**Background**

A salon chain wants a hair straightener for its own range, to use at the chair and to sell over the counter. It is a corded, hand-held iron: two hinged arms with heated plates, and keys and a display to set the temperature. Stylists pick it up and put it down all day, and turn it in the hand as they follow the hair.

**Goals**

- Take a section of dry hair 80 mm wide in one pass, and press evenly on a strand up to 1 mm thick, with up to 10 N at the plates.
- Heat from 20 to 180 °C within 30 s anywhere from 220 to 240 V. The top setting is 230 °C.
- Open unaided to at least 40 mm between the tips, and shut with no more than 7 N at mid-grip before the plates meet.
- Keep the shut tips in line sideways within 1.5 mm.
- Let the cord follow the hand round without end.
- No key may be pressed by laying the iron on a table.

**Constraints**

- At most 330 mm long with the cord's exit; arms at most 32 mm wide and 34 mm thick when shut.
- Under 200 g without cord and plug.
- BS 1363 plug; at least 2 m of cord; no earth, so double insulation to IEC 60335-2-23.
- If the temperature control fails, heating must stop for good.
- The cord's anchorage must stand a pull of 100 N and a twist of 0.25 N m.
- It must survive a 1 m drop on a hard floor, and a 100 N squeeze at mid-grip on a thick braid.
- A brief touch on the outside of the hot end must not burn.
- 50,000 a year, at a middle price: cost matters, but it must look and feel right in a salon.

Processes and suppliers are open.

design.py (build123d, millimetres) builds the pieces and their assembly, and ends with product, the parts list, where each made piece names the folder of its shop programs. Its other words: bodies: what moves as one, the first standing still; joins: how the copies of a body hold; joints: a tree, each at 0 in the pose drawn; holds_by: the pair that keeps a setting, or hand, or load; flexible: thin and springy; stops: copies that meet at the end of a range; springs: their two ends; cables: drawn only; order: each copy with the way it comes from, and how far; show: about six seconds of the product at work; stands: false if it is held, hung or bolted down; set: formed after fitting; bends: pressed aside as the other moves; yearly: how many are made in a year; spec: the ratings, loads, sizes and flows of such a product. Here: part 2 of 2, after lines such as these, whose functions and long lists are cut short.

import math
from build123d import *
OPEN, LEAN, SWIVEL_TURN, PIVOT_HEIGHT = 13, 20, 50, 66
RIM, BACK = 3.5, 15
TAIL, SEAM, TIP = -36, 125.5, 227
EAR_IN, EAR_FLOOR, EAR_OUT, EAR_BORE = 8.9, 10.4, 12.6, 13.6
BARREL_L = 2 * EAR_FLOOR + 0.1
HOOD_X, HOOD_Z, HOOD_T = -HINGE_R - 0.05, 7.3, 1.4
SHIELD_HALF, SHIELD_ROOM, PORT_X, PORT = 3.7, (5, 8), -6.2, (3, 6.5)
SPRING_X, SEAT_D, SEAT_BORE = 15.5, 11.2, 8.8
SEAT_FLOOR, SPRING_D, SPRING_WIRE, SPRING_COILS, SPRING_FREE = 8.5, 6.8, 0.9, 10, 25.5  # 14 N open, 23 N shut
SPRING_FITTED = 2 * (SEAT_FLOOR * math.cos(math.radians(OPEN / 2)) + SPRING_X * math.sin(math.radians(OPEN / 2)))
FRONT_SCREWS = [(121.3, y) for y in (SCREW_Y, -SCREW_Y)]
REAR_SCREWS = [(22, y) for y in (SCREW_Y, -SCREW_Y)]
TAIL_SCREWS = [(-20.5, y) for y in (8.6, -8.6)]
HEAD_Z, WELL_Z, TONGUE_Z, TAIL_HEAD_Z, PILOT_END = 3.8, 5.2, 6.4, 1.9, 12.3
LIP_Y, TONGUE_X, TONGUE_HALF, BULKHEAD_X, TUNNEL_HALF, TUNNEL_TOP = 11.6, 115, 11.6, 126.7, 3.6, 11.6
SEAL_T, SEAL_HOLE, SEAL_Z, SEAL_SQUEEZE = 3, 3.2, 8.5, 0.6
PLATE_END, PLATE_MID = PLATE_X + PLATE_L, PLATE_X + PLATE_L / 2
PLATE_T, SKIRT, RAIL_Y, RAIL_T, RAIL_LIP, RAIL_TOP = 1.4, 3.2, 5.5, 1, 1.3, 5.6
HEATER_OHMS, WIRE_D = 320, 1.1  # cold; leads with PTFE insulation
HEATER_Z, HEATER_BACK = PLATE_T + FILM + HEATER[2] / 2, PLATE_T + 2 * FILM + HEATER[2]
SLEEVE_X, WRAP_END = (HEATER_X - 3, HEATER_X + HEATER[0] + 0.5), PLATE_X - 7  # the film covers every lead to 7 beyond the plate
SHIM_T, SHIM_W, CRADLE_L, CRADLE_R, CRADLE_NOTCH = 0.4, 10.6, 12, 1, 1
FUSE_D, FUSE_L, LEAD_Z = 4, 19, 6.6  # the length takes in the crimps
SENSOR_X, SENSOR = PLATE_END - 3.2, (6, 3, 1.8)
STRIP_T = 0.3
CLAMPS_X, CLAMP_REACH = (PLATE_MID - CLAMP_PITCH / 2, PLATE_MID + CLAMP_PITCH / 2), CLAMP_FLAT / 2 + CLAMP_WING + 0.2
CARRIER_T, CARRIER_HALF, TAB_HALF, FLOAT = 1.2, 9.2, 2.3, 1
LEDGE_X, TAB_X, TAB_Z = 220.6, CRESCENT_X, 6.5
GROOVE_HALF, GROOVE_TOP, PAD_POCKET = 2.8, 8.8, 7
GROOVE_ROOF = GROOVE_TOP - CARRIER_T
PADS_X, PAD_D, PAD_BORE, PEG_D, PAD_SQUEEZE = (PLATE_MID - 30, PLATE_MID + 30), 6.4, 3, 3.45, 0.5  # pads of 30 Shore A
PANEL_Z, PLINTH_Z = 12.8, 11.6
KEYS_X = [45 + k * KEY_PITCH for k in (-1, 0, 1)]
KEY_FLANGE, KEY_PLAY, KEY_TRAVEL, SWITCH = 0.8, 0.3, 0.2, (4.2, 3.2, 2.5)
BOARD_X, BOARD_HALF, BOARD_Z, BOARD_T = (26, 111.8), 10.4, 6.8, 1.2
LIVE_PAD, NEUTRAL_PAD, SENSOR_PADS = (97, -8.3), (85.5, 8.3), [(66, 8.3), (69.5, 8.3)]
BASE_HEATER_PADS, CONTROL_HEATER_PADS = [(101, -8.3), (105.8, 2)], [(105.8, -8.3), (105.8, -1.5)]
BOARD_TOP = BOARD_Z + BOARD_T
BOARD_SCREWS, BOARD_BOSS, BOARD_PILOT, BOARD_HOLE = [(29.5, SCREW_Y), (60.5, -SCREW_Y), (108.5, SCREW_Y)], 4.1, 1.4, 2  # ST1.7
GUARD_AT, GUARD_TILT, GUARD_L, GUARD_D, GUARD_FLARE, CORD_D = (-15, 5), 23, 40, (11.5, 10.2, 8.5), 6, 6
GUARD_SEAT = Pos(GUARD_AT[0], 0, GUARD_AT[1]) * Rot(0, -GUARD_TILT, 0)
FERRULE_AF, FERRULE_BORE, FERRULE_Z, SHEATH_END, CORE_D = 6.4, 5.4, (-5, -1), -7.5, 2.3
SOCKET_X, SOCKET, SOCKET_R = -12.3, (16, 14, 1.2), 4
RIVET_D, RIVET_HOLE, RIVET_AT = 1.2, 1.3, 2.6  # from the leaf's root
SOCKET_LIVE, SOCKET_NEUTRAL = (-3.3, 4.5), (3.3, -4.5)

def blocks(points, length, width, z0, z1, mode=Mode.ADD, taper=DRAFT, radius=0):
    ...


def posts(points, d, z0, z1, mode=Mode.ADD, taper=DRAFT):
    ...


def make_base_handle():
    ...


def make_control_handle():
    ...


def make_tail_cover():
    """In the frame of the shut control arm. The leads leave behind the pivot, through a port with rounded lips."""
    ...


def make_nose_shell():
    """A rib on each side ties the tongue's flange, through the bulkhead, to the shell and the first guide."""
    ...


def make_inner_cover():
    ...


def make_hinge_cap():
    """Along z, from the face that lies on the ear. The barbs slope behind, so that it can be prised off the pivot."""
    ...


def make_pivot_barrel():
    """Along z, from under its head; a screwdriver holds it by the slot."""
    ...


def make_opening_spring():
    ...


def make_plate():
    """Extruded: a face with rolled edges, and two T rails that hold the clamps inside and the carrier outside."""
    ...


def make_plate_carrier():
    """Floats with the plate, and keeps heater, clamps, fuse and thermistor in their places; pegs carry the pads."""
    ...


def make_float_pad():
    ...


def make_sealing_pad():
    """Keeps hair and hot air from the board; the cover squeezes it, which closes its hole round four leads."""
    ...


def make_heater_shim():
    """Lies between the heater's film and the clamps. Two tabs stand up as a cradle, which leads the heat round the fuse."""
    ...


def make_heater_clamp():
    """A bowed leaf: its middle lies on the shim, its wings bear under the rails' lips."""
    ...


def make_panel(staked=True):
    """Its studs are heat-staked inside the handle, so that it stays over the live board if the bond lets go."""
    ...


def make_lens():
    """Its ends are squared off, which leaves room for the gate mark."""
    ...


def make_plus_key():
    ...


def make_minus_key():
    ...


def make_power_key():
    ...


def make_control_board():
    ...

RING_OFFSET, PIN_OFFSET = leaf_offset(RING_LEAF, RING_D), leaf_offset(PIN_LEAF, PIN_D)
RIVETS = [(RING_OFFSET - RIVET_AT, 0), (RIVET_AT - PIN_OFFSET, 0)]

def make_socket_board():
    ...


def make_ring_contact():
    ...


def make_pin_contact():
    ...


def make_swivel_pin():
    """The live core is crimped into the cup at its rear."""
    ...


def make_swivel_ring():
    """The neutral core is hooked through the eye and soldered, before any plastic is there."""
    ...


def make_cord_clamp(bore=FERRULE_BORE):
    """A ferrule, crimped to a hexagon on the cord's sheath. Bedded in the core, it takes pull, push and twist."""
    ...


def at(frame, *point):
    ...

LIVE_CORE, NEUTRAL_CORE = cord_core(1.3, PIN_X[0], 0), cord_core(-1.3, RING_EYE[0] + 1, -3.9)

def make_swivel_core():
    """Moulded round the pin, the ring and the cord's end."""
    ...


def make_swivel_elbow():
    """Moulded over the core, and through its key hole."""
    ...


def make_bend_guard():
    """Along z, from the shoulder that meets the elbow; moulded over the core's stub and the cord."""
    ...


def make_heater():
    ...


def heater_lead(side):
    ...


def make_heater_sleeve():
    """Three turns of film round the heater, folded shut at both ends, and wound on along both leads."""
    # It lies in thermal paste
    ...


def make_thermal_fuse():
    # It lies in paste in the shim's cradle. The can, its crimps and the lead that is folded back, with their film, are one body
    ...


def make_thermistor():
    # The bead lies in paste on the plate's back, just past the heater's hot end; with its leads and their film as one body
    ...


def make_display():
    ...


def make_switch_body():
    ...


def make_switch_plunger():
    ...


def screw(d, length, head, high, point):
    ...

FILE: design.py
def make_rivet():
    grip, head, high = SOCKET[2] + STRIP_T, 0.87 * RIVET_D, 0.6 * RIVET_D
    with BuildPart() as rivet:
        with BuildSketch(Plane.XZ):
            with BuildLine():
                TangentArc((0, high), (head, 0), tangent=(1, 0))
                Polyline((head, 0), (RIVET_D / 2, 0), (RIVET_D / 2, -grip), (head, -grip))
                TangentArc((0, -grip - high), (head, -grip), tangent=(1, 0))
                Line((0, -grip - high), (0, high))
            make_face()
        revolve(axis=Axis.Z)
    return rivet.part

def make_washer():
    with BuildPart() as washer:
        posts([(0, 0)], 7, 0, 0.5, taper=0)
        Hole(1.6)
    return washer.part


def make_mains_plug():
    """BS 1363, lying on its back."""
    with BuildPart() as plug:
        blocks([(24, 0)], 48, 50, 0, 21, taper=3, radius=12)
        blocks([(15, 11.1), (15, -11.1)], 4, 6.35, 21, 38.7, taper=0)
        blocks([(37.2, 0)], 8, 4, 21, 43.7, taper=0)
    return plug.part


BASE = Pos(0, 0, PIVOT_HEIGHT) * Rot(0, 0, -90) * Rot(0, -90 - LEAN, 0)
FLIP = Rot(180, 0, 0)
CONTROL = BASE * Rot(0, OPEN, 0) * FLIP
ARMS = (BASE, CONTROL)
SWIVEL = BASE * Pos(TAIL, 0, RIM) * Rot(180 + SWIVEL_TURN, 0, 0)
GUARD = SWIVEL * GUARD_SEAT
SPRING = BASE * Pos(SPRING_X, 0, SEAT_FLOOR) * Rot(0, 180 + OPEN / 2, 0)
SOCKET_AT = BASE * Pos(SOCKET_X, 0, RIM)
SOCKET_BACK = SOCKET_AT * Pos(SOCKET[2], 0, 0) * Rot(0, -90, 0)
PLUG = Pos(-10, -215, 0) * Rot(0, 0, -90)
SIDES = (Rot(-90, 0, 0), Rot(90, 0, 0))

if __name__ == "__main__":
    nose, cover, plate, carrier, heater, shim = make_nose_shell(), make_inner_cover(), make_plate(), make_plate_carrier(), make_heater(), make_heater_shim()
    clamp, pad, cap, switch, plunger = make_heater_clamp(), make_float_pad(), make_hinge_cap(), make_switch_body(), make_switch_plunger()
    cover_screw, tail_screw = (screw(2.2, length, 4.2, 1.8, (0.4, 1.8)) for length in (8, 6.5))
    sleeve, rivet, board_screw = make_heater_sleeve(), make_rivet(), screw(1.7, 5, 3.2, 1.4, (0.3, 1.4))
    assembly = Compound(children=[
        BASE * make_base_handle(),  # Base handle-1
        CONTROL * make_control_handle(),  # Control handle-1
        BASE * FLIP * make_tail_cover(),  # Tail cover-1
        *[arm * nose for arm in ARMS],  # Nose shell
        *[arm * cover for arm in ARMS],  # Inner cover
        *[arm * plate for arm in ARMS],  # Plate
        *[arm * carrier for arm in ARMS],  # Plate carrier
        *[arm * heater for arm in ARMS],  # Heater
        *[arm * sleeve for arm in ARMS],  # Heater sleeve
        *[arm * Pos(PLATE_MID, 0, HEATER_BACK) * shim for arm in ARMS],  # Heater shim
        *[arm * Pos(x, 0, HEATER_BACK + SHIM_T) * clamp for arm in ARMS for x in CLAMPS_X],  # Heater clamp
        *[arm * Pos(x, 0, GROOVE_TOP) * pad for arm in ARMS for x in PADS_X],  # Float pad
        BASE * make_thermal_fuse(),  # Thermal fuse-1
        CONTROL * make_thermistor(),  # Thermistor-1
        CONTROL * Pos(SENSOR_X, 0, GROOVE_ROOF) * FLIP * pad,  # Sensor pad-1
        CONTROL * Pos(TONGUE_X - SEAL_T, 0, 0) * make_sealing_pad(),  # Sealing pad-1
        CONTROL * make_panel(),  # Panel-1
        CONTROL * make_lens(),  # Lens-1
        CONTROL * Pos(KEYS_X[0], 0, 0) * make_power_key(),  # Power key-1
        CONTROL * Pos(KEYS_X[1], 0, 0) * make_minus_key(),  # Minus key-1
        CONTROL * Pos(KEYS_X[2], 0, 0) * make_plus_key(),  # Plus key-1
        CONTROL * Pos(0, 0, BOARD_Z) * make_control_board(),  # Control board-1
        CONTROL * Pos(0, 0, BOARD_TOP) * make_display(),  # Display-1
        *[CONTROL * Pos(x, 0, BOARD_TOP) * switch for x in KEYS_X],  # Switch body
        *[CONTROL * Pos(x, 0, BOARD_TOP) * plunger for x in KEYS_X],  # Switch plunger
        *[CONTROL * Pos(x, y, BOARD_Z) * FLIP * board_screw for x, y in BOARD_SCREWS],  # Board screw
        *[arm * Pos(x, y, HEAD_Z) * FLIP * cover_screw for arm in ARMS for x, y in FRONT_SCREWS + REAR_SCREWS],  # Cover screw
        *[BASE * Pos(x, y, TAIL_HEAD_Z) * FLIP * tail_screw for x, y in TAIL_SCREWS],  # Tail screw
        SPRING * make_opening_spring(),  # Opening spring-1
        BASE * SIDES[0] * Pos(0, 0, -EAR_FLOOR) * make_pivot_barrel(),  # Pivot barrel-1
        BASE * SIDES[0] * Pos(0, 0, BARREL_L - EAR_FLOOR) * make_washer(),  # Pivot washer-1
        BASE * SIDES[0] * Pos(0, 0, BARREL_L - EAR_FLOOR + 0.5) * screw(3, 6, 5.7, 1.65, (2.3, 0.36)),  # Pivot screw-1
        *[BASE * side * Pos(0, 0, EAR_OUT) * cap for side in SIDES],  # Hinge cap
        SOCKET_BACK * make_socket_board(),  # Socket board-1
        SOCKET_AT * Pos(0, 0, RING_OFFSET) * Rot(0, 180, 0) * make_ring_contact(),  # Ring contact-1
        SOCKET_AT * Pos(0, 0, -PIN_OFFSET) * Rot(0, 0, 180) * make_pin_contact(),  # Pin contact-1
        *[SOCKET_BACK * Pos(*place, SOCKET[2] + STRIP_T) * rivet for place in RIVETS],  # Contact rivet
        SWIVEL * make_swivel_pin(),  # Swivel pin-1
        SWIVEL * make_swivel_ring(),  # Swivel ring-1
        SWIVEL * make_swivel_core(),  # Swivel core-1
        SWIVEL * make_swivel_elbow(),  # Swivel elbow-1
        GUARD * make_bend_guard(),  # Bend guard-1
        GUARD * make_cord_clamp(),  # Cord clamp-1
        PLUG * make_mains_plug(),  # Mains plug-1
    ])


def way(frame, *direction):
    return list(Vector(at(frame, *direction)) - frame.position)


def copies(name, count):
    return [f"{name}-{k + 1}" for k in range(count)]

def cable(finish, *legs, d=WIRE_D):
    """A lead through the points of each leg (body, frame, points)."""
    stops = [(body, Vector(at(frame, *p))) for body, frame, points in legs for p in points]
    runs = [b - a for (_, a), (_, b) in zip(stops, stops[1:])]
    ways = [(a + b).normalized() for a, b in zip([runs[0], *runs], [*runs, runs[-1]])]
    return {"d": d, "finish": finish, "through": [[body, list(p), list(w)] for (body, p), w in zip(stops, ways)]}


def probe_lead(side):
    return [(x, WIRE_D / 2 * side, LEAD_Z) for x in (WRAP_END, WRAP_END - 2)]


def down_base_arm(y):
    return "base", BASE, [(114, y, 8), (32, y, 10.8), (22, y, 11.3), (11, y, 11)]


def through_port(y):
    return [(PORT_X, y, -z) for z in (HOOD_Z - HOOD_T - 1, HOOD_Z + 0.5)]


def round_pivot(y):
    return "base", BASE, [(0, y, 7.5), (PORT_X + 0.7, y, 3), *through_port(y)]


def up_control_arm(y, pad):
    over_spring = [(-3.5, -y, 10), (6, -y, 10.4), (12, -y, 10.8), (20.5, -y, 10.8), (23, -y, 8), (25, -y, 4.9), (29, -y, 4.3), (pad[0] - 9, -y, 4.3)]
    return "control arm", CONTROL, [*over_spring, (pad[0] - 1.5, pad[1] * 0.9, 4.3), (*pad, 5.8), (*pad, BOARD_Z)]


def through_seal(y, z):
    return [(x, y, SEAL_Z + z) for x in (TONGUE_X + 2, TONGUE_X - SEAL_T)]


def arm_steps(k, frame):
    """Nose, plate module and cover of arm k."""
    inward, outward, pair = way(frame, 0, 0, -1), way(frame, 0, 0, 1), (2 * k - 1, 2 * k)
    return [
        {"put": [f"Nose shell-{k}"], "from": inward, "travel": 30},
        {"group": f"module {k}", "steps": [
            {"group": f"hot plate {k}", "steps": [
                {"put": [f"Plate-{k}"]},
                {"group": f"heater {k}", "steps": [
                    {"put": [f"Heater-{k}"]},
                    {"put": [f"Heater sleeve-{k}"], "in_place": "wound"},
                    {"put": [f"Heater shim-{k}"], "from": outward, "travel": 10}]},
                {"put": [f"@heater {k}"], "from": way(frame, -1, 0, 0), "travel": 90},
                {"put": [f"Heater clamp-{pair[0]}"], "from": way(frame, -1, 0, 0), "travel": 50},
                {"put": [f"Heater clamp-{pair[1]}"], "from": way(frame, 1, 0, 0), "travel": 50},
                {"put": PROBES[k - 1][:1], "from": outward, "travel": 10}]},
            {"group": f"carrier {k}", "steps": [
                {"put": [f"Plate carrier-{k}"]},
                {"put": [f"Float pad-{n}" for n in pair], "from": outward, "travel": 10},
                *({"put": [name], "from": inward, "travel": 10} for name in PROBES[k - 1][1:])]},
            {"put": [f"@hot plate {k}"]},
            {"put": [f"@carrier {k}"], "from": outward, "travel": 15}]},
        {"put": [f"@module {k}"], "turn": {"at": at(frame, TAB_X, 0, TAB_Z), "axis": way(frame, 0, -1, 0), "angle": 5},
         "path": [way(frame, -2.5, 0, -0.22), way(frame, -2.5, 0, -30)]},
        *([{"put": ["Sealing pad-1"], "from": inward, "travel": 20}] if k == 2 else []),
        {"put": [f"Inner cover-{k}"], "from": inward, "travel": 30},
        {"put": copies("Cover screw", 4 * k)[-4:], "from": inward, "travel": 20}]


def moulded(folder, material, finish):
    return {"folder": folder, "material": material, "finish": finish}


SHELL_PLASTIC = "PBT-GF30 V0"
HOT_PLASTIC = "PPS-GF40"  # brown as moulded, so nose and cover are sprayed
CARRIER_PLASTIC = "LCP-GF30"
WHITE, KEY_GREY, AMBER = "#eef0f3 plastic", "#b4b6bb plastic", "#d9a441 plastic"
KEYS = ("Power key", "Minus key", "Plus key")
TACT_SWITCH = "SMD tact switch 4.2 x 3.2 x 2.5, 3 N, travel 0.2, with return dome"
INWARD = way(CONTROL, 0, 0, -1)
FILM_WRAP = "3 layers of 0.05 heat-conducting polyimide film (0.46 W/mK, 6 kV, reinforced for class II)"
PROBES = (["Thermal fuse-1"], ["Thermistor-1", "Sensor pad-1"])
MODULES = [[*(f"{name}-{k}" for name in ("Plate", "Plate carrier", "Heater", "Heater sleeve", "Heater shim")), *PROBES[k - 1],
            *(f"{name}-{n}" for name in ("Heater clamp", "Float pad") for n in (2 * k - 1, 2 * k))] for k in (1, 2)]
FLOATS = (("base float", "base", "base plate", BASE), ("control float", "control arm", "control plate", CONTROL))

product = {
    "name": "Corded digital hair straightener",
    "yearly": 50000,
    "stands": False,
    "pieces": {
        "Base handle": moulded("base_handle", SHELL_PLASTIC, WHITE),
        "Control handle": moulded("control_handle", SHELL_PLASTIC, WHITE),
        "Tail cover": moulded("tail_cover", SHELL_PLASTIC, WHITE),
        "Nose shell": moulded("nose_shell", HOT_PLASTIC, "#eef0f3 paint"),
        "Inner cover": moulded("inner_cover", HOT_PLASTIC, "#a3a6b1 paint"),
        "Hinge cap": moulded("hinge_cap", "PA6 V0", WHITE),
        "Panel": {**moulded("panel", "PC V0", "#4c4b5b plastic"), "set": True},
        "Lens": moulded("lens", "PC V0", "#16161c clear"),
        **{name: moulded(name.lower().replace(" ", "_"), "PC V0", KEY_GREY) for name in KEYS},
        "Plate carrier": moulded("plate_carrier", CARRIER_PLASTIC, WHITE),
        "Float pad": moulded("float_pad", "silicone", "grey rubber"),
        "Sensor pad": moulded("float_pad", "silicone", "grey rubber"),
        "Swivel core": moulded("swivel_core", "PA6 V0", WHITE),
        "Swivel elbow": moulded("swivel_elbow", "PA6 V0", WHITE),
        "Bend guard": moulded("bend_guard", "TPE", WHITE),
        "Sealing pad": {"folder": "sealing_pad", "material": "silicone", "finish": "grey rubber"},
        "Plate": {"folder": "plate", "material": "aluminium 6063-T6", "finish": "#141416 paint"},  # a glossy ceramic coat
        "Heater shim": {"folder": "heater_shim", "material": "aluminium 3003-H14", "finish": "aluminium"},
        "Heater clamp": {"folder": "heater_clamp", "material": "stainless spring steel 301", "finish": "stainless steel", "flexible": True},
        "Ring contact": {"folder": "ring_contact", "material": "phosphor bronze", "finish": "silver", "flexible": True},
        "Pin contact": {"folder": "pin_contact", "material": "phosphor bronze", "finish": "silver", "flexible": True},
        "Swivel pin": {"folder": "swivel_pin", "material": "brass C260", "finish": "nickel"},
        "Swivel ring": {"folder": "swivel_ring", "material": "brass C260", "finish": "nickel"},
        "Pivot barrel": {"folder": "pivot_barrel", "material": "brass C360", "finish": "brass"},
        "Opening spring": {"folder": "opening_spring", "material": "stainless steel 304", "finish": "stainless steel"},
        "Control board": {"folder": "control_board", "material": "FR4", "finish": "green"},
        "Socket board": {"folder": "socket_board", "material": "FR4", "finish": "green"},
        "Heater": {"bought": "MCH ceramic heater 70 x 10 x 1.3, 230 V, 320 ohm cold, 90 W hot, paired within 3%", "material": "alumina", "finish": "white plastic", "grams": 3.5},
        "Heater sleeve": {"bought": FILM_WRAP, "material": "polyimide", "finish": AMBER, "grams": 0.4, "flexible": True},
        "Thermal fuse": {"bought": f"thermal fuse 250 V 10 A, opens at 280 C, holds 245 C, can 4 x 11; can and leads in {FILM_WRAP}", "material": "polyimide", "finish": AMBER, "grams": 1.2},
        "Thermistor": {"bought": f"NTC thermistor 100k, 1.5 mm glass bead to 300 C; bead and leads in {FILM_WRAP}", "material": "polyimide", "finish": AMBER, "grams": 0.4},
        "Cord clamp": {"bought": "strain-relief crimp ferrule for 6 mm cord, 4 long", "material": "brass", "finish": "brass", "grams": 0.4},
        "Contact rivet": {"bought": "RIVET 1.2x1.5", "material": "brass", "finish": "brass"},
        "Display": {"bought": "3-digit LCD module with LED backlight, I2C, 5 V 2 mA, on 4 solder pins, 80 C grade", "material": "glass", "finish": "black plastic", "grams": 1.2},
        "Switch body": {"bought": TACT_SWITCH, "finish": "steel", "grams": 0.1},
        "Switch plunger": {"bought": TACT_SWITCH, "finish": "black plastic", "grams": 0.02},
        "Cover screw": {"bought": "TAPPING 2.2x8", "finish": "blackened steel"},
        "Tail screw": {"bought": "TAPPING 2.2x6.5", "finish": "blackened steel"},
        "Board screw": {"bought": "TAPPING 1.7x5"},
        "Pivot screw": {"bought": "ISO7380 M3x6"},  # with a thread-locking patch
        "Pivot washer": {"bought": "ISO7089 M3"},
        "Mains plug": {"bought": "BS 1363 mains plug with 3 A fuse, on 2.5 m of H05VV-F 2 x 0.75 cord", "material": "PVC", "finish": WHITE, "grams": 45}},
    "bodies": {
        "base": ["Base handle-1"],
        "control arm": ["Control handle-1", "Nose shell-2", "Inner cover-2", "Panel-1", "Lens-1", "Control board-1", "Display-1", "Sealing pad-1",
                        *copies("Switch body", 3), *copies("Board screw", 3), *copies("Cover screw", 8)[4:]],
        "base plate": MODULES[0],
        "control plate": MODULES[1],
        "cord end": ["Swivel pin-1", "Swivel ring-1", "Swivel core-1", "Swivel elbow-1", "Bend guard-1", "Cord clamp-1"],
        # A key only rests on its plunger, which stays behind when the key drops into its play
        **{name.lower(): [f"{name}-1", plunger_name] for name, plunger_name in zip(KEYS, copies("Switch plunger", 3))}},
    "joins": [
        *[["Panel-1", "Control handle-1", how] for how in ("glue", "stake")],
        ["Lens-1", "Control handle-1", "glue"],
        ["Display-1", "Control board-1", "solder"],
        *[[name, "Control board-1", "solder"] for name in copies("Switch body", 3)],
        *[[name, "Base handle-1", "snap"] for name in copies("Hinge cap", 2)],
        *[[f"Plate carrier-{k}", f"Plate-{k}", "snap"] for k in (1, 2)],
        *[[f"Float pad-{n}", f"Plate carrier-{(n + 1) // 2}", "press"] for n in (1, 2, 3, 4)],
        ["Sensor pad-1", "Plate carrier-2", "press"],
        ["Ring contact-1", "Socket board-1", "solder"],
        ["Pin contact-1", "Socket board-1", "solder"],
        *[["Swivel core-1", name, "overmould"] for name in ("Swivel pin-1", "Swivel ring-1", "Cord clamp-1")],
        *[[name, "Swivel core-1", "overmould"] for name in ("Swivel elbow-1", "Bend guard-1")]],
    "joints": [
        {"name": "squeeze", "type": "hinge", "on": "base", "moves": "control arm", "at": at(BASE, 0, 0, 0), "axis": way(BASE, 0, -1, 0), "range": [0, OPEN]},
        {"name": "swivel", "type": "hinge", "on": "base", "moves": "cord end", "at": at(SWIVEL, 0, 0, 0), "axis": way(SWIVEL, 1, 0, 0), "holds_by": "hand"},
        # The plates also rock on their pads, within the same stops
        *[{"name": name, "type": "slide", "on": arm, "moves": body, "at": at(frame, PLATE_MID, 0, RAIL_TOP), "axis": way(frame, 0, 0, 1), "range": [0, FLOAT]}
          for name, arm, body, frame in FLOATS],
        *[{"name": f"press {name.lower()}", "type": "slide", "on": "control arm", "moves": name.lower(), "at": at(CONTROL, x, 0, PANEL_Z), "axis": INWARD, "range": [-KEY_PLAY, KEY_TRAVEL]}
          for name, x in zip(KEYS, KEYS_X)]],
    "stops": [
        {"joint": "squeeze", "at": 0, "between": ["Control handle-1", "Tail cover-1"]},
        {"joint": "squeeze", "at": OPEN, "between": ["Plate-2", "Plate-1"]},
        *[{"joint": FLOATS[k - 1][0], "at": end, "between": [f"Plate carrier-{k}", f"{name}-{k}"]} for k in (1, 2) for end, name in ((0, "Inner cover"), (FLOAT, "Nose shell"))],
        *[{"joint": f"press {name.lower()}", "at": -KEY_PLAY, "between": [f"{name}-1", "Panel-1"]} for name in KEYS],
        *[{"joint": f"press {name.lower()}", "at": KEY_TRAVEL, "between": [f"Switch plunger-{k}", f"Switch body-{k}"]} for k, name in enumerate(KEYS, 1)]],
    "springs": [{"copy": "Opening spring-1", "from": ["base", at(SPRING, 0, 0, 0)], "to": ["control arm", at(SPRING, 0, 0, SPRING_FITTED)]}],
    "bends": [[f"Float pad-{n}", f"Nose shell-{(n + 1) // 2}"] for n in (1, 2, 3, 4)]
    + [["Sensor pad-1", "Thermistor-1"], ["Ring contact-1", "Swivel ring-1"], ["Pin contact-1", "Swivel pin-1"]],
    "cables": [
        # The cord is 2.5 m long, and the leads in the arms have some slack
        cable(WHITE, ("cord end", GUARD, [(0, 0, z) for z in (SHEATH_END, 10, GUARD_L - 5, GUARD_L)]),
              ("base", Pos(), [(64, -57, 11), (101, -90, 15), (135, -125, 15), (120, -170, 6), (30, -170, 3)]), ("base", PLUG, [(-15, 0, 9), (0, 0, 10)]), d=CORD_D),
        *[cable(finish, ("cord end", SWIVEL, [core @ (k / 6) for k in range(7)]), d=CORE_D) for finish, core in (("brown plastic", LIVE_CORE), ("blue plastic", NEUTRAL_CORE))],
        cable("brown plastic", ("base plate", BASE, probe_lead(1)), down_base_arm(0.6), ("base", BASE, [(0, 2, 9.5), (-7, 4.5, 3)]),
              ("base", SOCKET_BACK, [(*SOCKET_LIVE, -2), (*SOCKET_LIVE, 0)])),
        cable("brown plastic", ("base plate", BASE, probe_lead(-1)), down_base_arm(-0.6), round_pivot(0.6), up_control_arm(0.6, LIVE_PAD)),
        cable("blue plastic", ("base", SOCKET_BACK, [(*SOCKET_NEUTRAL, -k) for k in (0, 2, 3.6)]), ("base", BASE, [(PORT_X + 0.4, -3.5, 4), *through_port(-1.8)]),
              up_control_arm(-1.8, NEUTRAL_PAD)),
        *[cable("white plastic", ("base plate", BASE, heater_lead(side)), down_base_arm(1.8 * side), round_pivot(lane), up_control_arm(lane, pad))
          for side, lane, pad in zip((1, -1), (1.8, -0.6), BASE_HEATER_PADS)],
        *[cable("white plastic", ("control plate", CONTROL, heater_lead(side)),
                ("control arm", CONTROL, [*through_seal(0.6 * side, 0.6), (pad[0] + 2, pad[1] * 0.85, 10), (*pad, BOARD_TOP + 1), (*pad, BOARD_TOP)]))
          for side, pad in zip((-1, 1), CONTROL_HEATER_PADS)],
        *[cable("red plastic", ("control plate", CONTROL, probe_lead(side)),
                ("control arm", CONTROL, [*through_seal(0.6 * side, -0.6), (109.6, 0.7 * side, 6.2), (107, 3.6 + 0.6 * side, 4.3), (pad[0] + 9, 3.6 + 0.6 * side, 4.3),
                                          (pad[0] + 1.5, pad[1] * 0.9, 4.3), (*pad, 5.8), (*pad, BOARD_Z)]))
          for side, pad in zip((-1, 1), SENSOR_PADS)]],
    "order": [
        {"put": ["Base handle-1"]},
        *arm_steps(1, BASE),
        {"group": "swivel", "steps": [
            {"put": ["Swivel pin-1", "Swivel ring-1", "Cord clamp-1"]},  # all three are fixed to the cord first
            {"put": ["Swivel core-1"], "from": way(SWIVEL, 1, 0, 0), "travel": 40},  # this and the next two are moulded in place
            {"put": ["Swivel elbow-1"], "from": way(SWIVEL, -1, 0, 0), "travel": 30},
            {"put": ["Bend guard-1"], "from": way(GUARD, 0, 0, 1), "travel": 10},
            {"group": "socket", "steps": [
                {"put": ["Socket board-1"]},
                {"put": ["Ring contact-1", "Pin contact-1"], "from": way(BASE, -1, 0, 0), "travel": 10},
                {"put": copies("Contact rivet", 2), "from": way(BASE, 1, 0, 0), "travel": 5}]},
            {"put": ["@socket"], "from": way(BASE, 1, 0, 0), "travel": 20}]},
        {"put": ["@swivel"], "from": way(BASE, 0, 0, -1), "travel": 30},
        {"put": ["Tail cover-1"], "from": way(BASE, 0, 0, -1), "travel": 30},
        {"put": copies("Tail screw", 2), "from": way(BASE, 0, 0, -1), "travel": 20},
        {"put": ["Opening spring-1"], "from": way(SPRING, 0, 0, 1), "travel": 20},
        # All leads are threaded through the tail cover's port and the sealing pad, and soldered to the board, before it goes in
        {"group": "control arm", "steps": [
            {"put": ["Control handle-1"]},
            {"put": ["Lens-1"], "from": way(CONTROL, 0, 0, 1), "travel": 10},
            {"put": ["Panel-1"], "from": way(CONTROL, 0, 0, 1), "travel": 10},
            {"put": [f"{name}-1" for name in KEYS], "from": INWARD, "travel": 20},
            {"group": "board", "steps": [
                {"put": ["Control board-1"]},
                {"put": ["Display-1", *copies("Switch body", 3), *copies("Switch plunger", 3)], "from": way(CONTROL, 0, 0, 1), "travel": 10}]},
            {"put": ["@board"], "from": INWARD, "travel": 20},
            {"put": copies("Board screw", 3), "from": INWARD, "travel": 20},
            *arm_steps(2, CONTROL)]},
        {"put": ["@control arm"], "from": way(SPRING, 0, 0, 1), "travel": 40},
        {"put": ["Pivot barrel-1"], "from": way(BASE, 0, -1, 0), "travel": 30},
        {"put": ["Pivot washer-1"], "from": way(BASE, 0, 1, 0), "travel": 10},
        {"put": ["Pivot screw-1"], "from": way(BASE, 0, 1, 0), "travel": 15},
        {"put": ["Hinge cap-1"], "from": way(BASE, 0, 1, 0), "travel": 10},
        {"put": ["Hinge cap-2"], "from": way(BASE, 0, -1, 0), "travel": 10},
        {"put": ["Mains plug-1"], "from": [0, 0, 1], "travel": 10}],  # it comes moulded on the cord
    "show": [
        {"move": {"press power key": KEY_TRAVEL}, "seconds": 0.3},
        {"light": True, "seconds": 0.3},
        {"move": {"press power key": 0, "press plus key": KEY_TRAVEL}, "seconds": 0.4},
        {"move": {"press plus key": 0, "squeeze": OPEN}, "seconds": 1.3},
        {"move": {"swivel": -60}, "seconds": 1},
        {"move": {"squeeze": 0, "swivel": 0}, "seconds": 1.7}],
    # 180 W is drawn by the hot heaters while they are on, about 330 W from cold. Class II: there is no earth.
    "spec": {"volts": 230, "watts": 180, "hot": {name: 230 for name in copies("Heater", 2) + copies("Heater sleeve", 2)},
             "loads": [{"on": f"Plate-{k}", "newtons": 10, "way": way(frame, 0, 0, 1), "at": at(frame, PLATE_MID, 0, 0)} for k, frame in enumerate(ARMS, 1)]},
}
